Subject: New 2 kW xenon arc lamp for our projector lamphouse

We build cinema projectors and need a xenon short-arc lamp that burns level in our 2 kW lamphouse. We expect to buy 2,000 a year and want to pay no more than €700 each.

The supply gives 80 A at 25 V, direct current, after a 30 kV starting pulse. The light must come from an arc no longer than 5 mm, or our mirror wastes it. We want 2,000 hours of life.

The lamphouse is fixed. The negative holder has an M10 x 1.5 hole, 15 mm deep, behind a flat seat 16 mm across. The mirror's focus lies on the holder's axis, 117 mm from that seat, and the cathode's point must be within 0.3 mm of it. Fitters tighten the lamp to 4 Nm. The other end rests in an open cradle shaped for a 12 mm pin. The cradle is 10 mm wide, with its middle 277 mm from the seat, and it carries no current. The positive terminal is an M10 bolt about 85 mm off the axis and 215 mm from the seat.

The bulb, with anything on it, must stay inside a 60 mm circle about the axis. The whole lamp must weigh under 500 g, since it is changed at arm's length with gloves on. Our blower sends air at 8 m/s over both ends.

Please send us a proposal.

**Design reasoning**

**What the lamphouse asks of the lamp**

The lamp carries 80 A into a sealed quartz vessel and puts a small arc at a fixed point. I plan on 1 MPa of xenon cold and 3 MPa hot; the hot figure is an estimate. Quartz hardly grows when heated and the metal ends do. Over 200 K, the 129 mm of brass between seat and pin end grows 129 × 20e-6 × 200 = 0.5 mm. One end must therefore be fixed and the other free. The holder fixes the cathode end and the cradle lets the anode end slide, so the positive current needs a lead of its own.

**The bulb: size against pressure**

A larger bulb runs cooler but is stressed more. The melted-off fill tip stands 2.25 mm above the bulb's crown, so the 60 mm circle allows a bulb of about 55 mm. With a 3 mm wall that gives 3 × 24.5 / 3 = 24.5 MPa, right at the 25 MPa I allow in quartz. I choose 47.5 mm with the same wall: 3 × 20.75 / 3 = 21 MPa, taken as a plain cylinder. That leaves out the notch at the tip and the thin spots of a blown wall, so the bulb's strength isn't shown yet. Both have to be worked out, and sample bulbs pressure-tested, before release. The tip then reaches 26 mm from the axis.

The bulb narrows to 16 mm necks and widens again to 19.4 mm arms. The arms' 15 mm bore lets the 14.5 mm anode in from the end. The necks are shrunk afterwards.

**Two heads, one small arc**

The gap is 4.2 mm, which leaves 0.8 mm for wear. The cathode is thoriated tungsten, 7 mm across, with a 40° point. The anode takes the electrons' heat and has to radiate it, so it is a 14.5 × 26 mm block of pure tungsten. Its surface of about 1,300 mm² at 2,000 °C and an emissivity of 0.3 sheds some 600 W. Twenty-two shallow grooves add about a tenth to the area they cover. A tantalum coil behind each head binds stray gas.

**Getting 80 A through the glass**

Molybdenum foil pinched in quartz is the simple seal. A foil 8 mm wide and 0.025 mm thick has 0.2 mm² of section, so even four of them would carry 100 A/mm². A solid 3.5 mm tungsten rod carries 80 / 9.6 = 8.3 A/mm². It cannot be fused straight to quartz, because the two expand too differently. A graded glass seal joins them in steps.

The seal sits at the far end of each arm, away from the arc, and turns back in a thick round fold. Tungsten oxidises in air from about 300 °C. The glass therefore sheathes the rod until 4.5 mm before the copper socket that ends it.

**Keeping the anode's weight off the seal**

The anode weighs 69 g. Held only at the seal, it would overhang by about 73 mm and load the glass with 50 Nmm, and more with every knock. A quartz sleeve in the neck cuts the overhang to about 28 mm. The rod slides in a wrap of molybdenum foil inside the sleeve. Wire retainers locate the sleeve, 0.5 mm clear at each end, until the neck is shrunk onto it.

**Holding brass on quartz, and on focus**

A base cemented to the arm would open by 10.3 × 20e-6 × 200 = 0.04 mm a side when hot and work loose. I use a collet instead. The mouth of each base is slit into eight fingers over 0.75 mm of graphite tape, and a pressed collar squeezes the tape to 0.57 mm. The tape's spring follows the movement. The base can also be slid and aligned on the arm before the collar goes home, and this sets the point's distance from the seat.

The collar is steel, which opens the grip by only about 0.02 mm a side over 200 K. A brass one would open it by about 0.04 mm.

The shells are 23 mm across with a 1.2 mm wall. A 3.2 mm wall would add about 48 g to each base and take the lamp past 500 g. Four 9 × 9 mm windows in each, 322 mm² in all, let the blower's air reach the socket.

**The current's way out**

Inside each base, a stranded copper lead of 16 mm² (5 A/mm²) runs from socket to terminal. Its strands bow out into a slack cage, so the base does not pull on the seal. Outside, 190 mm of 25 mm² cable (3.2 A/mm²) runs from a ferrule in the anode base to a ring lug for the M10 bolt. A stiff bar there would push the pin about in its cradle.

A nickel trigger wire runs from the anode collar along the bulb to the cathode's neck. It concentrates the starting pulse there.

**Making 2,000 a year for the price**

- **Bases:** free-cutting brass, turned from bar, with windows, slits and spanner flats cut afterwards, then nickel plated. They need no casting or press tools.
- **Collars:** turned from steel tube. Drawing them would need a press tool, which 4,000 a year hardly repay.
- **Sockets and ferrule:** sockets turned from copper bar, ferrules sawn from copper tube.
- **Getters and retainers:** wound from wire, slightly undersize so that they grip the rod.
- **Shared pieces:** both ends use the same collar, socket, seal and retainers.
- **Bought:** tungsten heads and rods, finished; cable, lug, foil, tape and solder. The glass is blown and sealed on a glass lathe, so its shapes are round with smooth blends.

**From stem to finished lamp**

1. Braze each head to its rod. Add getter, retainer, foil, sleeve and second retainer, then build the seal on the rod.
2. Push both stems into the envelope, fuse the seals at the set gap and shrink the necks.
3. Pump, bake, fill with xenon and melt off the tip.
4. Braze on sockets and inner leads, with a chill on the bare rod.
5. Braze the ferrule into the anode base and plate the two together. Crimp on the cable and lug.
6. Put collars and tape on the arms, slide on the bases, align them in an optical jig and press the collars home.
7. Solder the leads at the terminals' ends with a 304 °C solder, which leaves the brass of the threaded stud hard. Tie on the trigger wire.

**Check against the brief**

- **Arc up to 5 mm:** met when new, 4.2 mm. Wear is to be tested.
- **Burning level:** to be tested. The sleeve carries the anode's weight, but hot xenon rises and bows the arc toward the bulb's top. If the glass there gets too hot, a magnet under the bulb must hold the arc down.
- **Point at the focus within 0.3 mm:** to be tested on burning lamps. Growth of the cathode base between seat and grip moves it by about 47 × 20e-6 × 200 = 0.2 mm, and the hot rod and cathode add about as much by estimate. Both growths move the point away from the seat, so a lamp set at 117 mm when cold would miss by about 0.4 mm when hot. The jig therefore sets it at 116.6 mm, and 116.6 + 0.2 + 0.2 = 117 mm. The model shows the point at 117 mm, as it burns. The estimate's error and the tolerances of the glass lathe and the jig must share the 0.3 mm, so the setting is to be corrected from burning samples. The cathode's wear takes its share too, as it draws the point back toward the seat. If the cathode takes much of the gap's 0.8 mm, the point will miss, and its tip must be made blunter.
- **Holder:** met. There is 6.5 mm of full M10 thread, and stud and solder bead reach 12.5 mm into the 15 mm hole.
- **4 Nm:** met in the stud's neck, with about 68 MPa of pull and 47 MPa of twist. Together they make √(68² + 3 × 47²) = 106 MPa, and half-hard brass bar yields at about 170 MPa. The fitter must turn the cathode base and never the glass, because the tape holds only about 2.5 Nm by estimate. A round base would leave only a window to grip, so the shoulder has two flats for a 13 mm spanner, which fits in the 9 mm between shell and holder. Each flat is 7.5 mm wide and takes about 4,000 / 7.5 = 530 N. The shoulder is 15 mm across, which keeps 1.5 mm of brass behind the flats and still fits the 16 mm seat.
- **Changed at arm's length with gloves on:** missed for safety. At 1 MPa even when cold, a lamp turned by its glass could burst in the fitter's hands. The bulb needs a cover for handling, which must hold the splinters of a burst and come off past the mirror before the lamp is lit. A burst trial and the room at the mirror have to settle its shape.
- **Cradle:** the pin covers its full width with 3 mm to spare at each end. The 11.95 mm pin grows by about 0.05 mm when hot, so its freedom in a cold cradle is to be tested.
- **Positive bolt:** within reach from any angle, and to be tested in the lamphouse. The thread decides at which angle the lead ends up. With the ferrule facing the bolt, 56 mm of cable would do. Facing away, the cable first turns back in a bend of 20 mm radius, π × 20 = 63 mm, which brings it 40 mm to the side. From there the bolt is √(112.5² + 46.5² + 40²) = 128 mm off, and the lug covers the last 26 mm. That takes 63 + 128 − 26 = 165 mm, and the cable has 190 mm. Its slack is bare, so whether it can lie 40 mm clear of the lamphouse's metal for the starting pulse is part of the test.
- **60 mm circle:** met, 52 mm about the axis. The cover must stay inside it too, and has (60 − 52) / 2 = 4 mm all round.
- **Under 500 g:** 445 g without the cover. That may take the other 55 g, and the lamp is to be weighed with it.
- **80 A at 25 V:** the conductors are sized for it. Running voltage is to be tested.
- **30 kV start:** missed. Only 27 mm of air separates the trigger wire from the cathode collar, less than the 40 mm usually asked, so a flashover outside the bulb is possible. The wire must end in a loop on the bulb's slope instead, about 11 mm behind the cathode's point, and a second wire along the bulb's other side must keep the loop from sliding down to the neck. Pulled taut, the loop would dip about 9 mm nearer the collar between the two wires, and this would still leave about 41 mm. How it holds there when heat slackens the wires has to be worked out on burning lamps, and the start is then to be tested.
- **2,000 hours:** to be tested.
- **Air at 8 m/s:** to be tested; the lamp needs all of it. The cathode rod should meet the air at about 200 °C by estimate, but weaker cooling could bring it close to 300 °C, where tungsten oxidises.
- **€700:** not costed. The bought glass and tungsten and the hours on the glass lathe have to be priced before release. Bar-turned bases and collars and the shared pieces serve it.

**Next**

The model that follows lacks the cover and the trigger wire's loop on the slope.

1. Cover and trigger wire: settle the cover's shape by a burst trial and in the lamphouse, and the wire's loop on burning lamps. Release waits for both.
2. Flats and cable: try them in the lamphouse. Release waits for both.
3. Jig: correct its 116.6 mm from burning samples. Release waits for this too.
4. Bulb: work out the stress at the tip's notch and at thin spots, and pressure-test sample bulbs. Release waits for both.
5. Price: cost the bought glass and tungsten and the hours on the glass lathe. Release waits for this too.

design.py (build123d, millimetres) builds the pieces and their assembly, and ends with product, the parts list, where each made piece names the folder of its shop programs. Its other words: bodies: what moves as one, the first standing still; joins: how the copies of a body hold; flexible: thin and springy; order: each copy with the way it comes from, and how far; show: about six seconds of the product at work; stands: false if it is held, hung or bolted down; mounted: what a wall, door or bench holds; set: formed after fitting; part_of: the larger machine; in_place: wound, tied or threaded where it sits; yearly: how many are made in a year; spec: the ratings, loads, sizes and flows of such a product.

FILE: design.py
"""Xenon short-arc lamp, 2 kW. It lies along x, with the cathode's point at x = 0."""
from math import cos, radians, tan

from build123d import *


# Envelope
bulb_x, bulb_d, bulb_crown, bulb_slope, bulb_blend = -9, 47.5, 38, 30, 16
bulb_wall = 3
neck_d, arm_d, arm_slope, arm_blend = 16, 19.4, 20, 8
anode_neck, cathode_neck = -65.5, 42  # where each neck widens to its arm
arm_bore, arm_inset = 15, 19  # bore, and reach into the base
tip_x, tip_foot, tip_d, tip_end_d, tip_height, tip_bore, tip_angle = -19, 21, 5, 3, 5, 2, 220  # stub of the exhaust tube, melted shut after filling

# Electrodes
arc_gap, rod_d = 4.2, 3.5
rod_hole = rod_d + 0.05  # braze gap
anode_d, anode_length, anode_face_d, anode_nose, anode_blend, anode_chamfer = 14.5, 26, 4, 5.5, 2, 1.6
groove_first, groove_pitch, groove_count, groove_depth, groove_radius = 6.8, 0.8, 22, 0.15, 0.5
cathode_d, cathode_length, cathode_tip_d, cathode_angle = 7, 13, 0.5, 40
anode_seat, cathode_seat = 12, 4.5  # depth of the rod in each head
getter_wire, anode_turns, cathode_turns = 0.5, 8, 6
turn_gap, coil_bore = 0.05, rod_d - 0.04  # between the turns of a coil, and its bore before it is twisted onto the rod

# Supports and seals
foil_d, retainer_wire, retainer_turns = 5, 1, 1
sleeve_d, foil_seam = 11, 0.5
end_float = 0.5  # between each retainer and the sleeve, so that the hot rod can grow
anode_sleeve_x, anode_sleeve_length, cathode_sleeve_x, cathode_sleeve_length = -46, 20, 27.5, 15.5
bead_d, bead_reach, seal_root = 4.4, 9, -2.5  # sealing glass on the rod, its reach out of the base, and where it flares
seal_d, seal_wall, seal_cone, seal_crown = 8, 1.2, 5.5, 3
seal_fork = 13  # where the graded tube parts from the glass on the rod
seal_end = 25.5  # the glass covers the rod this far into the base, where it is cool enough to meet the air

# Bases: lengths run from the mouth
anode_mouth, cathode_mouth = -94, 62.5
shell_d, shell_edge, anode_shell, cathode_shell = 23, 1, 57.5, 45.5
shell_bore, shell_depth, mouth_chamfer = 20.6, 43, 0.3
lead_in, lead_in_length = 0.4, 1.5  # in the mouths of base and collar
lead_room_d, lead_room_depth, funnel_angle = 10, 8.5, 118  # room for the inner lead's cage; its cone guides the tail
taper_d, taper_length = 21, 9
window, window_start, window_count = 9, 28.5, 4
window_corner = 0.8  # left by the cutter
slit_width, slit_length, slit_count = 1.6, 18, 8
anode_slit_turn, cathode_slit_turn = 0, 22.5  # from a window to the next slit
anode_turn, cathode_turn = 45, -14  # of each base about the lamp's axis
pin_d, pin_length, edge_break = 11.95, 17, 0.4  # plated, the pin slides in the lamphouse's 12 mm yoke
shoulder_d, shoulder_length, shoulder_flats = 15, 9, 13  # two flats for a 13 mm spanner
stud_d, stud_pitch, stud_length, stud_chamfer = 10, 1.5, 9.5, 1  # ISO M10 x 1.5 - 6g, for the negative holder
relief_d, relief_width, relief_round = 8.1, 2, 0.5  # the thread runs right out into this groove, so that the shoulder seats
collar_d, collar_length, flange_d, flange_thick, flange_fillet = 24.8, 13, 28.5, 0.8, 0.5
collar_bore = shell_d - 0.07  # press fit
wrap_thick, wrap_start, wrap_length = 0.75, 1, 12  # graphite tape before the fingers squeeze it to 0.57

# Leads
socket_d, socket_start, socket_length, socket_nose_d, socket_bell = 8, 30, 9, 5.2, 4.5
socket_seat, socket_hole, lead_d, lead_hole, lead_point = 4, 5.1, 5, 5.3, 1
cage_d, cage_bore, cage_length, cage_strands, cage_gap = 9.2, 7.2, 13, 6, 0.8  # the inner lead's slack
anode_bead_d, anode_bead_round, cathode_bead_d, cathode_bead_round, bead_height = 9, 2.9, 7.7, 2, 3
ferrule_d, ferrule_bore, ferrule_at, ferrule_reach = 9, 7, 50.5, 27.5  # the bore of a DIN 46235 barrel for 25 mm2
ferrule_floor, ferrule_hole = 6.5, ferrule_d + 0.1  # socket in the base
waist_d, waist_start, waist_ramp, bell_length = 7.8, 11, 1, 1.5  # the ferrule's crimp, and the belled mouth that its die leaves
waist_bore = 5.4  # the cable's strands, pressed solid
fillet_d, fillet_foot, fillet_top = 13.5, 8, 17
cable_d, strand_count, strand_depth, lay_length = 6.5, 10, 0.5, 65
cable_sag, lug_at, lug_yaw, lug_pitch, lug_roll = (-120, -118, 24), (-54, -184.5, 24), -30, 0, 72  # 190 mm of cable, lying free
barrel_width, barrel_height, barrel_length, barrel_corner = 11.5, 9, 11, 3.5
crimp_length, crimp_depth, barrel_seam = 7, 0.6, 1.2
solder_radius, solder_drop = 4.8, 1.5
tongue_thick, tongue_width, tongue_blend, ring_at = 1.5, 10, 10, 26
ring_d, ring_hole = 18, 10.5  # DIN 46234, for an M10 bolt
trigger_d, trigger_angle, trigger_loops = 0.3, 14, (-63, 33.5)
trigger_end, trigger_bend, trigger_tail = 13, 0.5, 1  # its ends

axis_z = bulb_d / 2
anode_pin_end = anode_shell + pin_length
shoulder_end = cathode_shell + shoulder_length
cathode_stud_end = shoulder_end + stud_length
cathode_point = (cathode_d - cathode_tip_d) / 2 / tan(radians(cathode_angle / 2))
ferrule_length = ferrule_reach - ferrule_floor
rod_end, lead_start = socket_start + socket_seat, socket_start + socket_length - socket_seat
lead_room_end = shell_depth + lead_room_depth
funnel_end = lead_room_end + (lead_room_d - lead_hole) / 2 / tan(radians(funnel_angle / 2))
anode_rod_x, cathode_rod_x = -arc_gap - anode_length + anode_seat, cathode_length - cathode_seat
anode_rod_length = anode_rod_x - anode_mouth + rod_end
cathode_rod_length = cathode_mouth + rod_end - cathode_rod_x
retainer_length = retainer_turns * (retainer_wire + turn_gap) + retainer_wire
lug_place = Plane(Pos(lug_at) * Rot(Z=lug_yaw) * Rot(Y=-lug_pitch) * Rot(X=lug_roll))
UP = (Align.CENTER, Align.CENTER, Align.MIN)


def anode_side(x, turn=0):
    """A place on the lamp's axis whose z points to the anode end."""
    return Plane((x, 0, axis_z), x_dir=(0, -1, 0), z_dir=(-1, 0, 0)).location * Rot(Z=turn)


def cathode_side(x, turn=0):
    """A place on the lamp's axis whose z points to the cathode end."""
    return Plane((x, 0, axis_z), x_dir=(0, -1, 0), z_dir=(1, 0, 0)).location * Rot(Z=turn)


def glass_line(bulb, neck, arm, crown, start, end):
    """The envelope's line through the given diameters, from arm to arm."""
    apex = bulb / 2 + crown * (1 / cos(radians(bulb_slope)) - 1)
    half = (apex - neck / 2) / tan(radians(bulb_slope))
    flare = (arm - neck) / 2 / tan(radians(arm_slope))
    corners = [(start, arm / 2), (anode_neck - flare, arm / 2), (anode_neck, neck / 2), (bulb_x - half, neck / 2), (bulb_x, apex),
               (bulb_x + half, neck / 2), (cathode_neck, neck / 2), (cathode_neck + flare, arm / 2), (end, arm / 2)]
    return FilletPolyline(corners, radius=[arm_blend, arm_blend, bulb_blend, crown, bulb_blend, arm_blend, arm_blend])


def make_envelope():
    start, end = anode_mouth - arm_inset, cathode_mouth + arm_inset
    with BuildPart() as envelope:
        with BuildSketch():
            with BuildLine():
                outside = glass_line(bulb_d, neck_d, arm_d, bulb_crown, start, end)
                inside = glass_line(bulb_d - 2 * bulb_wall, sleeve_d, arm_bore, bulb_crown - bulb_wall, start, end)
                Line(outside @ 0, inside @ 0)
                Line(outside @ 1, inside @ 1)
            make_face()
        revolve(axis=Axis.X)
        with Locations(Pos(X=tip_x) * Rot(X=90 - tip_angle) * Pos(Z=tip_foot)):
            Cone(tip_d / 2, tip_end_d / 2, tip_height, align=UP)
            Cylinder(tip_bore / 2, tip_height, mode=Mode.SUBTRACT)
    return envelope.part


def make_anode():
    with BuildPart() as anode:
        with BuildSketch(Plane.XZ) as section:
            Polygon((0, 0), (anode_face_d / 2, 0), (anode_d / 2, anode_nose), (anode_d / 2, anode_length - anode_chamfer),
                    (anode_d / 2 - anode_chamfer, anode_length), (0, anode_length), align=None)
            fillet(section.vertices().sort_by_distance((anode_d / 2, anode_nose))[0], anode_blend)
            with Locations([(anode_d / 2 - groove_depth + groove_radius, groove_first + i * groove_pitch) for i in range(groove_count)]):
                Circle(groove_radius, mode=Mode.SUBTRACT)
        revolve(axis=Axis.Z)
        with Locations((0, 0, anode_length)):
            Hole(rod_hole / 2, anode_seat)
    return anode.part


def make_cathode():
    with BuildPart() as cathode:
        with BuildSketch(Plane.XZ):
            Polygon((0, 0), (cathode_tip_d / 2, 0), (cathode_d / 2, cathode_point), (cathode_d / 2, cathode_length),
                    (0, cathode_length), align=None)
        revolve(axis=Axis.Z)
        with Locations((0, 0, cathode_length)):
            Hole(rod_hole / 2, cathode_seat)
    return cathode.part


def round_length(d, length, bore=0):
    with BuildPart() as piece:
        with BuildSketch():
            Circle(d / 2)
            if bore:
                Circle(bore / 2, mode=Mode.SUBTRACT)
        extrude(amount=length)
    return piece.part


def make_anode_rod():
    return round_length(rod_d, anode_rod_length)


def make_cathode_rod():
    return round_length(rod_d, cathode_rod_length)


def coil(wire, turns):
    pitch = wire + turn_gap
    with BuildPart() as wound:
        with BuildLine():
            helix = Helix(pitch, turns * pitch, (coil_bore + wire) / 2, center=(0, 0, wire / 2))
        with BuildSketch(Plane(helix @ 0, z_dir=helix % 0)):
            Circle(wire / 2)
        sweep(is_frenet=True)
    return wound.part


def make_anode_getter():
    return coil(getter_wire, anode_turns)


def make_cathode_getter():
    return coil(getter_wire, cathode_turns)


def make_retainer():
    return coil(retainer_wire, retainer_turns)


def make_sleeve(length):
    return round_length(sleeve_d, length, foil_d)


def make_foil(length):  # as many dimpled turns as fill the sleeve, drawn as one wall
    """A springy wrap of foil, in which the rod slides; its open seam lets the gas into the arm."""
    with BuildPart() as foil:
        add(round_length(foil_d, length, rod_d))
        Box(foil_d, foil_seam, length, align=(Align.MAX, Align.CENTER, Align.MIN), mode=Mode.SUBTRACT)
    return foil.part


def make_graded_seal():
    """Butts on the arm's end, turns back inside it in a thick round fold and joins the middle of a glass sheath on the rod."""
    outer, inner, knee, crown = seal_d / 2, seal_d / 2 - seal_wall, seal_root + seal_cone, arm_inset + seal_crown
    with BuildPart() as seal:
        with BuildSketch(Plane.XZ):
            with BuildLine():
                Polyline((arm_bore / 2, arm_inset), (arm_d / 2, arm_inset), (arm_d / 2, crown))
                TangentArc((arm_d / 2, crown), (inner, crown), tangent=(0, 1))
                Line((inner, crown), (inner, seal_fork))
                TangentArc((inner, seal_fork), (bead_d / 2, seal_fork), tangent=(0, -1))
                Polyline((bead_d / 2, seal_fork), (bead_d / 2, seal_end), (rod_d / 2, seal_end), (rod_d / 2, -bead_reach),
                         (bead_d / 2, -bead_reach), (bead_d / 2, seal_root), (outer, knee), (outer, arm_inset))
                TangentArc((outer, arm_inset), (arm_bore / 2, arm_inset), tangent=(0, 1))
            make_face()
        revolve(axis=Axis.Z)
    return seal.part


def make_lead_socket():
    with BuildPart() as socket:
        with BuildSketch(Plane.XZ):
            with BuildLine():
                bell = TangentArc((socket_nose_d / 2, 0), (socket_d / 2, socket_bell), tangent=(0, 1))
                Polyline(bell @ 1, (socket_d / 2, socket_length), (0, socket_length), (0, 0), bell @ 0)
            make_face()
        revolve(axis=Axis.Z)
        Cylinder(rod_hole / 2, socket_seat, align=UP, mode=Mode.SUBTRACT)
        with Locations((0, 0, socket_length)):
            Hole(socket_hole / 2, socket_seat)
    return socket.part


def make_inner_lead(terminal_end):  # its strands of fine wire are drawn solid
    """Slack between socket and terminal: its strands are bowed out to a cage, which gives 1 mm. Both ends are compacted; the tail is pointed."""
    length, middle, cage_end = terminal_end - lead_start, socket_seat + cage_length / 2, socket_seat + cage_length
    with BuildPart() as lead:
        with BuildSketch(Plane.XZ):
            with BuildLine():
                Polyline((0, socket_seat), (0, 0), (lead_d / 2, 0), (lead_d / 2, socket_seat))
                ThreePointArc((lead_d / 2, socket_seat), (cage_d / 2, middle), (lead_d / 2, cage_end))
                Polyline((lead_d / 2, cage_end), (lead_d / 2, length - lead_point), (lead_d / 2 - lead_point, length), (0, length), (0, cage_end))
                ThreePointArc((0, cage_end), (cage_bore / 2, middle), (0, socket_seat))
            make_face()
        revolve(axis=Axis.Z)
        with Locations((0, 0, middle)), PolarLocations(cage_d / 2, cage_strands):
            Box(lead_d, cage_gap, cage_length - 2 * lead_point, mode=Mode.SUBTRACT)
    return lead.part


def base(outline, rounds, slit_turn):
    """A slit and windowed shell; the outline runs from the shell's far end to the terminal's, and rounds gives its corners' radii."""
    with BuildPart() as shell:
        with BuildSketch(Plane.XZ) as section:
            Polygon((lead_hole / 2, funnel_end), (lead_room_d / 2, lead_room_end), (lead_room_d / 2, shell_depth), (shell_bore / 2, shell_depth),
                    (shell_bore / 2, lead_in_length), (shell_bore / 2 + lead_in, 0), (shell_d / 2 - mouth_chamfer, 0),
                    (shell_d / 2, mouth_chamfer), *outline, (lead_hole / 2, outline[-1][1]), align=None)
            for corner, radius in rounds.items():
                fillet(section.vertices().sort_by_distance(corner)[0], radius)
        revolve(axis=Axis.Z)
        for i in range(window_count // 2):
            with BuildSketch(Plane.YZ.rotated((0, 0, i * 360 / window_count))):
                with Locations((0, window_start + window / 2)):
                    RectangleRounded(window, window, window_corner)
            extrude(amount=shell_d, both=True, mode=Mode.SUBTRACT)
        with PolarLocations(shell_d / 2, slit_count, slit_turn):
            Box(shell_d / 4, slit_width, slit_length, align=UP, mode=Mode.SUBTRACT)
    return shell.part


anode_outline = [(shell_d / 2, anode_shell - taper_length), (taper_d / 2, anode_shell), (pin_d / 2, anode_shell),
                 (pin_d / 2, anode_pin_end - edge_break), (pin_d / 2 - edge_break, anode_pin_end)]
cathode_outline = [(shell_d / 2, cathode_shell), (shoulder_d / 2, cathode_shell), (shoulder_d / 2, shoulder_end - edge_break),
                   (shoulder_d / 2 - edge_break, shoulder_end), (relief_d / 2, shoulder_end), (relief_d / 2, shoulder_end + relief_width),
                   (stud_d / 2, shoulder_end + relief_width), (stud_d / 2, cathode_stud_end - stud_chamfer),
                   (stud_d / 2 - stud_chamfer, cathode_stud_end)]
ferrule_axis = Rot(Z=-anode_turn) * Pos(Z=ferrule_at) * Rot(Y=90)
ferrule_place = anode_side(anode_mouth, anode_turn) * ferrule_axis * Pos(Z=ferrule_floor)


def make_anode_base():
    with BuildPart() as anode_base:
        add(base(anode_outline, {(taper_d / 2, anode_shell): shell_edge}, anode_slit_turn))
        with Locations(ferrule_axis * Pos(Z=ferrule_floor)):
            Cylinder(ferrule_hole / 2, shell_d, align=UP, mode=Mode.SUBTRACT)
    return anode_base.part


def make_cathode_base():
    relief = {(relief_d / 2, z): relief_round for z in (shoulder_end, shoulder_end + relief_width)}
    with BuildPart() as cathode_base:
        add(base(cathode_outline, {(shell_d / 2, cathode_shell): shell_edge, **relief}, cathode_slit_turn))
        with Locations((0, 0, cathode_shell)), PolarLocations(shoulder_flats / 2, 2):
            Box(shoulder_d, shoulder_d, shoulder_length, align=(Align.MIN, Align.CENTER, Align.MIN), mode=Mode.SUBTRACT)
    return cathode_base.part


def make_collar():
    """Pressed over the base's fingers, which the wrap has spread, until its lip meets their ends: it closes them on the wrap."""
    with BuildPart() as collar:
        with BuildSketch(Plane.XZ) as section:
            Polygon((shell_bore / 2, 0), (shell_bore / 2, -flange_thick), (flange_d / 2, -flange_thick), (flange_d / 2, 0),
                    (collar_d / 2, 0), (collar_d / 2, collar_length), (collar_bore / 2 + lead_in, collar_length),
                    (collar_bore / 2, collar_length - lead_in_length), (collar_bore / 2, 0), align=None)
            fillet(section.vertices().sort_by_distance((collar_d / 2, 0))[0], flange_fillet)
        revolve(axis=Axis.Z)
    return collar.part


def make_wrap():  # three turns of tape, more or less to suit the arm; drawn at its free thickness, into arm and fingers
    mean_d = (arm_d + shell_bore) / 2
    return round_length(mean_d + wrap_thick, wrap_length, mean_d - wrap_thick)


def make_bead(d, rounding):
    with BuildPart() as bead:
        Cylinder(d / 2, bead_height, align=UP)
        fillet(bead.edges().sort_by(Axis.Z)[-1], rounding)
    return bead.part


def make_ferrule_blank():
    return round_length(ferrule_d, ferrule_length, ferrule_bore)


def make_ferrule():
    """A tube that is crimped on the cable; the die stops short of its mouth."""
    waist, bell = waist_start + waist_ramp, ferrule_length - bell_length
    with BuildPart() as ferrule:
        with BuildSketch(Plane.XZ):
            Polygon((ferrule_bore / 2, 0), (ferrule_d / 2, 0), (ferrule_d / 2, waist_start), (waist_d / 2, waist), (waist_d / 2, bell),
                    (ferrule_d / 2, ferrule_length), (ferrule_bore / 2, ferrule_length), (waist_bore / 2, bell), (waist_bore / 2, waist),
                    (ferrule_bore / 2, waist_start), align=None)
        revolve(axis=Axis.Z)
    return ferrule.part


def make_braze_fillet():
    with BuildPart() as braze:
        with BuildSketch(Plane(ferrule_axis * Rot(X=90))):
            with BuildLine():
                flank = TangentArc((ferrule_hole / 2, fillet_top), (fillet_d / 2, fillet_foot), tangent=(0, -1))
                Polyline(flank @ 1, (ferrule_d / 2, fillet_foot), (ferrule_d / 2, fillet_top), flank @ 0)
            make_face()
        revolve(axis=Axis(ferrule_axis))
        with BuildSketch(Plane.XZ):
            Polygon((0, 0), (shell_d / 2, 0), *anode_outline[:2], (0, anode_shell), align=None)
        revolve(axis=Axis.Z, mode=Mode.SUBTRACT)
    return braze.part


def make_outer_lead():
    """Stranded cable from the ferrule's floor through the lug's barrel, in the lamp's frame."""
    mouth, out = Vector(anode_mouth - ferrule_at, -ferrule_reach, axis_z), Vector(0, -1, 0)
    with BuildLine() as run:
        Spline(mouth, cable_sag, lug_at, tangents=(out, lug_place.x_dir))
        Line(lug_at, lug_place.from_local_coords((barrel_length, 0, 0)))
    path, half = run.wire(), 180 / strand_count
    with BuildSketch() as strands:
        with BuildLine():
            for i in range(strand_count):
                ThreePointArc([Vector(cable_d / 2 - strand_depth * abs(k), 0).rotate(Axis.Z, (2 * i + k) * half) for k in (-1, 0, 1)])
        make_face()
    steps = round(path.length / lay_length * strand_count * 3)
    with BuildPart() as lead:
        loft([Plane(path @ (i / steps), x_dir=(path % (i / steps)).cross(Vector(0, 0, 1)), z_dir=path % (i / steps))
              * Rot(Z=-i * 120 / strand_count) * strands.face() for i in range(steps + 1)])
        with Locations(ferrule_place):  # pressed solid in the crimp, and drawn so all through the ferrule
            Cylinder(waist_bore / 2, ferrule_length, align=UP)
    return lead.part


def make_lug():
    """A ring tongue on the floor of a crimped barrel, along x."""
    with BuildPart() as lug:
        with BuildSketch(Plane.YZ):
            RectangleRounded(barrel_width, barrel_height, barrel_corner)
        extrude(amount=barrel_length)
        with BuildSketch(Plane.XY.offset(-barrel_height / 2)) as tongue:
            with Locations((barrel_length - tongue_thick, 0)):
                Rectangle(ring_at - barrel_length, tongue_width, align=(Align.MIN, Align.CENTER))
            with Locations((ring_at, 0)):
                Circle(ring_d / 2)
                fillet(tongue.vertices().filter_by_position(Axis.X, barrel_length, ring_at), tongue_blend)
                Circle(ring_hole / 2, mode=Mode.SUBTRACT)
        extrude(amount=tongue_thick)
        with Locations(Plane.YZ):
            Cylinder(cable_d / 2, barrel_length, align=UP, mode=Mode.SUBTRACT)
        with Locations((barrel_length / 2, 0, barrel_height / 2)):
            Box(crimp_length, barrel_width, 2 * crimp_depth, mode=Mode.SUBTRACT)
            Box(crimp_length, barrel_seam, 3 * crimp_depth, mode=Mode.SUBTRACT)
    return lug.part


def make_lug_solder():
    """Seals the cable's cut end and runs out on the lug's tongue."""
    with BuildPart() as solder:
        with Locations((barrel_length, 0, -solder_drop)):
            Sphere(solder_radius)
        split(bisect_by=Plane.YZ.offset(barrel_length))
        split(bisect_by=Plane.XY.offset(tongue_thick - barrel_height / 2))
    return solder.part


def make_trigger_wire():
    """Starts on the anode collar, follows the glass and is looped round each neck."""
    start, lie = anode_mouth + flange_thick + trigger_d / 2, (neck_d + trigger_d) / 2
    line = glass_line(bulb_d + trigger_d, neck_d + trigger_d, arm_d + trigger_d, bulb_crown, start + 2 * trigger_bend, cathode_mouth).wire()
    line = line.trim(0, line.param_at_point((trigger_loops[1] + trigger_tail, lie, 0)))
    with BuildPart() as wire:
        with BuildLine():
            FilletPolyline((start, trigger_end), (start, (line @ 0).Y), line @ 0, radius=trigger_bend)
            add(line)
        with BuildSketch(Plane((start, trigger_end, 0), z_dir=(0, -1, 0))):
            Circle(trigger_d / 2)
        sweep()
        with Locations([Pos(x, trigger_d / 10, 0) * Rot(Y=90) for x in trigger_loops]):  # twisted loops, drawn as rings
            Torus(lie, trigger_d / 2)
    return wire.part

if __name__ == "__main__":
    anode_end, cathode_end = anode_side(anode_mouth, anode_turn), cathode_side(cathode_mouth, cathode_turn)
    ends = (anode_end, cathode_end)
    anode_support, cathode_support = anode_side(anode_sleeve_x), cathode_side(cathode_sleeve_x)
    retainer_places = [support * Pos(Z=z) for support, length in ((anode_support, anode_sleeve_length), (cathode_support, cathode_sleeve_length))
                       for z in (-end_float - retainer_length, length + end_float)]
    retainer, seal, socket, collar, wrap = make_retainer(), make_graded_seal(), make_lead_socket(), make_collar(), make_wrap()
    assembly = Compound(children=[
        Pos(Z=axis_z) * make_envelope(),  # Envelope-1
        anode_side(-arc_gap) * make_anode(),  # Anode-1
        cathode_side(0) * make_cathode(),  # Cathode-1
        anode_side(anode_rod_x) * make_anode_rod(),  # Anode rod-1
        cathode_side(cathode_rod_x) * make_cathode_rod(),  # Cathode rod-1
        anode_side(-arc_gap - anode_length) * make_anode_getter(),  # Anode getter-1
        cathode_side(cathode_length) * make_cathode_getter(),  # Cathode getter-1
        *[place * retainer for place in retainer_places],  # Retainer
        anode_support * make_foil(anode_sleeve_length),  # Anode foil-1
        cathode_support * make_foil(cathode_sleeve_length),  # Cathode foil-1
        anode_support * make_sleeve(anode_sleeve_length),  # Anode sleeve-1
        cathode_support * make_sleeve(cathode_sleeve_length),  # Cathode sleeve-1
        *[end * seal for end in ends],  # Graded seal
        *[end * Pos(Z=socket_start) * socket for end in ends],  # Lead socket
        anode_end * Pos(Z=lead_start) * make_inner_lead(anode_pin_end),  # Anode inner lead-1
        cathode_end * Pos(Z=lead_start) * make_inner_lead(cathode_stud_end),  # Cathode inner lead-1
        anode_end * make_anode_base(),  # Anode base-1
        cathode_end * make_cathode_base(),  # Cathode base-1
        *[end * collar for end in ends],  # Collar
        *[end * Pos(Z=wrap_start) * wrap for end in ends],  # Wrap
        anode_end * Pos(Z=anode_pin_end) * make_bead(anode_bead_d, anode_bead_round),  # Anode bead-1
        cathode_end * Pos(Z=cathode_stud_end) * make_bead(cathode_bead_d, cathode_bead_round),  # Cathode bead-1
        ferrule_place * make_ferrule(),  # Ferrule-1
        anode_end * make_braze_fillet(),  # Braze fillet-1
        make_outer_lead(),  # Outer lead-1
        lug_place * make_lug(),  # Lug-1
        lug_place * make_lug_solder(),  # Lug solder-1
        Pos(Z=axis_z) * Rot(X=180 - trigger_angle) * make_trigger_wire(),  # Trigger wire-1
    ])

def stem(side, n, way):
    """The steps that build one electrode on its rod; way is the rod's free end."""
    slid = lambda copy: {"put": [copy], "from": [way, 0, 0], "travel": 120}
    return {"group": f"{side} stem", "steps": [
        {"group": f"{side} electrode", "steps": [{"put": [f"{side}-1"]}, slid(f"{side} rod-1")]}, {"put": [f"@{side} electrode"]},
        slid(f"{side} getter-1"), slid(f"Retainer-{2 * n - 1}"), {"put": [f"{side} foil-1"], "in_place": "wound"},
        slid(f"{side} sleeve-1"), slid(f"Retainer-{2 * n}"), slid(f"Graded seal-{n}")]}


def side_joins(side, n):
    rod, lead, shell = f"{side} rod-1", f"{side} inner lead-1", f"{side} base-1"
    return [
        [f"{side}-1", rod, "braze"],  # in the vacuum furnace, with molybdenum-ruthenium filler at 2000 C
        *[[wire, rod, "press"] for wire in (f"{side} getter-1", f"Retainer-{2 * n - 1}", f"Retainer-{2 * n}")],  # coiled undersize, they grip the rod
        [f"{side} sleeve-1", "Envelope-1", "weld"],  # the softened neck closes on the sleeve and fuses to it
        [f"Graded seal-{n}", "Envelope-1", "weld"], [f"Graded seal-{n}", rod, "weld"],  # fused in the flame
        [f"Lead socket-{n}", rod, "solder"], [lead, f"Lead socket-{n}", "solder"],  # silver brazed, with a chill clamped on the rod
        [lead, shell, "solder"], [f"{side} bead-1", shell, "solder"], [f"{side} bead-1", lead, "solder"],  # at 350 C, so that the brass stays hard
        [f"Collar-{n}", shell, "press"], [f"Wrap-{n}", shell, "clamp"], [f"Wrap-{n}", "Envelope-1", "clamp"]]  # a collet on the arm


def basing(side, n, way):
    """The collar waits toward the bulb while the tape is wound on and the base slides over it. An optical jig
    sets the base true to the cathode's point and presses the collar home; only then is the lead soldered."""
    return [{"put": [f"Collar-{n}"], "from": [way, 0, 0], "travel": 80}, {"put": [f"Wrap-{n}"], "in_place": "wound"},
            {"put": [f"@{side} cap" if n == 1 else f"{side} base-1"], "from": [way, 0, 0], "travel": 80, "aside": {f"Collar-{n}": [-way * collar_length, 0, 0]}},
            {"put": [f"{side} bead-1"], "from": [way, 0, 0], "travel": 20}]


sides = (("Anode", 1, -1), ("Cathode", 2, 1))
solder = "high-melting solder Pb97.5Ag2.5 (304 C)"
product = {
    "name": "Xenon short-arc lamp, 2 kW",
    "yearly": 2000,
    "pieces": {
        "Anode getter": {"folder": "anode_getter", "material": "tantalum", "finish": "stainless steel"},
        "Cathode getter": {"folder": "cathode_getter", "material": "tantalum", "finish": "stainless steel"},
        "Retainer": {"folder": "retainer", "material": "molybdenum", "finish": "stainless steel"},
        "Lead socket": {"folder": "lead_socket", "material": "copper", "finish": "copper"},
        "Anode base": {"folder": "anode_base", "material": "brass C360", "finish": "nickel"},
        "Cathode base": {"folder": "cathode_base", "material": "brass C360", "finish": "nickel",
                         "threads": [{"male": True, "d": stud_d, "pitch": stud_pitch, "from": [0, 0, shoulder_end + relief_width], "to": [0, 0, cathode_stud_end]}]},
        "Collar": {"folder": "collar", "material": "mild steel S235", "finish": "nickel"},  # grows less than brass, so that the grip lasts when hot
        "Ferrule": {"folder": "ferrule", "material": "copper", "finish": "nickel", "set": True},
        # Lamp electrodes and sealing rod come finished and vacuum fired from a refractory-metal works
        "Anode": {"bought": "short-arc lamp anode, pure tungsten, grooved, 14.5 x 26", "material": "tungsten", "grams": 69, "finish": "stainless steel"},
        "Cathode": {"bought": "short-arc lamp cathode, 2 % thoriated tungsten, 7 x 13", "material": "tungsten", "grams": 4.5, "finish": "stainless steel"},
        "Anode rod": {"bought": f"ground tungsten sealing rod {rod_d} x {anode_rod_length:g}", "material": "tungsten", "grams": 20, "finish": "stainless steel"},
        "Cathode rod": {"bought": f"ground tungsten sealing rod {rod_d} x {cathode_rod_length:g}", "material": "tungsten", "grams": 16, "finish": "stainless steel"},
        "Envelope": {"bought": "blown quartz glass lamp bulb 47.5 x 194.5 with open exhaust tube", "material": "glass", "finish": "clear",
                     "set": True},  # drawn with its necks shrunk and its exhaust tube melted off
        "Anode sleeve": {"bought": "quartz glass tube 11 x 3 x 20", "material": "glass", "finish": "clear"},
        "Cathode sleeve": {"bought": "quartz glass tube 11 x 3 x 15.5", "material": "glass", "finish": "clear"},
        "Graded seal": {"bought": "graded glass seal, quartz to tungsten", "material": "glass", "finish": "clear"},
        "Anode foil": {"bought": "molybdenum foil, 20 wide", "material": "molybdenum", "finish": "chrome"},
        "Cathode foil": {"bought": "molybdenum foil, 15.5 wide", "material": "molybdenum", "finish": "chrome"},
        "Anode inner lead": {"bought": "extra-flexible stranded copper wire 16 mm2, 41 long", "material": "copper", "finish": "copper"},
        "Cathode inner lead": {"bought": "extra-flexible stranded copper wire 16 mm2, 30.5 long", "material": "copper", "finish": "copper"},
        "Wrap": {"bought": "flexible graphite tape 12 x 0.25", "material": "graphite", "finish": "dark grey", "flexible": True},
        "Anode bead": {"bought": f"{solder}, 3.5 g", "material": "solder", "finish": "#6e625e paint"},
        "Cathode bead": {"bought": f"{solder}, 2.5 g", "material": "solder", "finish": "bronze"},
        "Lug solder": {"bought": "tin solder, 2 g", "material": "solder", "finish": "tin"},
        "Braze fillet": {"bought": "silver brazing alloy ring", "material": "silver braze", "finish": "nickel"},  # plated with base and ferrule
        "Outer lead": {"bought": "stranded nickel-plated copper cable 25 mm2, 222 long", "material": "copper", "finish": "nickel"},
        "Lug": {"bought": "ring cable lug DIN 46234 10-25, tinned", "material": "copper", "finish": "tin"},
        "Trigger wire": {"bought": "nickel wire 0.3", "material": "nickel", "finish": "nickel"},
    },
    "bodies": {"lamp": []},
    "joins": [*side_joins("Anode", 1), *side_joins("Cathode", 2),
              ["Ferrule-1", "Anode base-1", "solder"], ["Braze fillet-1", "Anode base-1", "solder"],
              ["Braze fillet-1", "Ferrule-1", "solder"],  # silver brazed by torch, before plating
              ["Outer lead-1", "Ferrule-1", "crimp"], ["Lug-1", "Outer lead-1", "crimp"],
              ["Lug solder-1", "Lug-1", "solder"], ["Lug solder-1", "Outer lead-1", "solder"], ["Trigger wire-1", "Envelope-1", "tie"],
              ["Trigger wire-1", "Collar-1", "solder"]],  # a dot of solder that melts above 300 C
    "order": [
        *[stem(*side) for side in sides],
        {"put": ["Envelope-1"]},
        *[{"put": [f"@{side} stem"], "from": [way, 0, 0], "travel": 130} for side, n, way in sides],
        # The seals are fused at the arc gap's setting and the necks shrunk. Through its exhaust tube the bulb is then
        # pumped, baked and filled with xenon to 10 bar; the xenon is frozen, and the tube melted off.
        *[{"put": [copy], "from": [way, 0, 0], "travel": 20} for side, n, way in sides for copy in (f"Lead socket-{n}", f"{side} inner lead-1")],
        {"group": "Anode cap", "steps": [
            {"put": ["Anode base-1"]}, {"put": ["Ferrule-1"], "from": [0, -1, 0], "travel": 20},
            {"put": ["Braze fillet-1"], "from": [0, -1, 0], "travel": 25}, {"put": ["Outer lead-1"], "from": [0, -1, 0], "travel": 30},
            *[{"put": [copy], "from": list(lug_place.x_dir), "travel": 20} for copy in ("Lug-1", "Lug solder-1")]]},
        *[step for side in sides for step in basing(*side)],
        {"put": ["Trigger wire-1"], "in_place": "tied"}],
    "show": [{"light": False, "seconds": 1}, {"light": True, "seconds": 5}],
    "spec": {"volts": 25, "watts": 2000, "size": [301, None, None], "mates": [["Cathode base-1", "M10"]], "grams": 445,
             "loads": [{"in": "Envelope-1", "bar": 30}]},  # the xenon when hot
    "stands": False, "part_of": "cinema projector lamphouse", "mounted": ["Cathode base-1", "Anode base-1"],  # the stud is screwed in; the pin only rests in a yoke
}
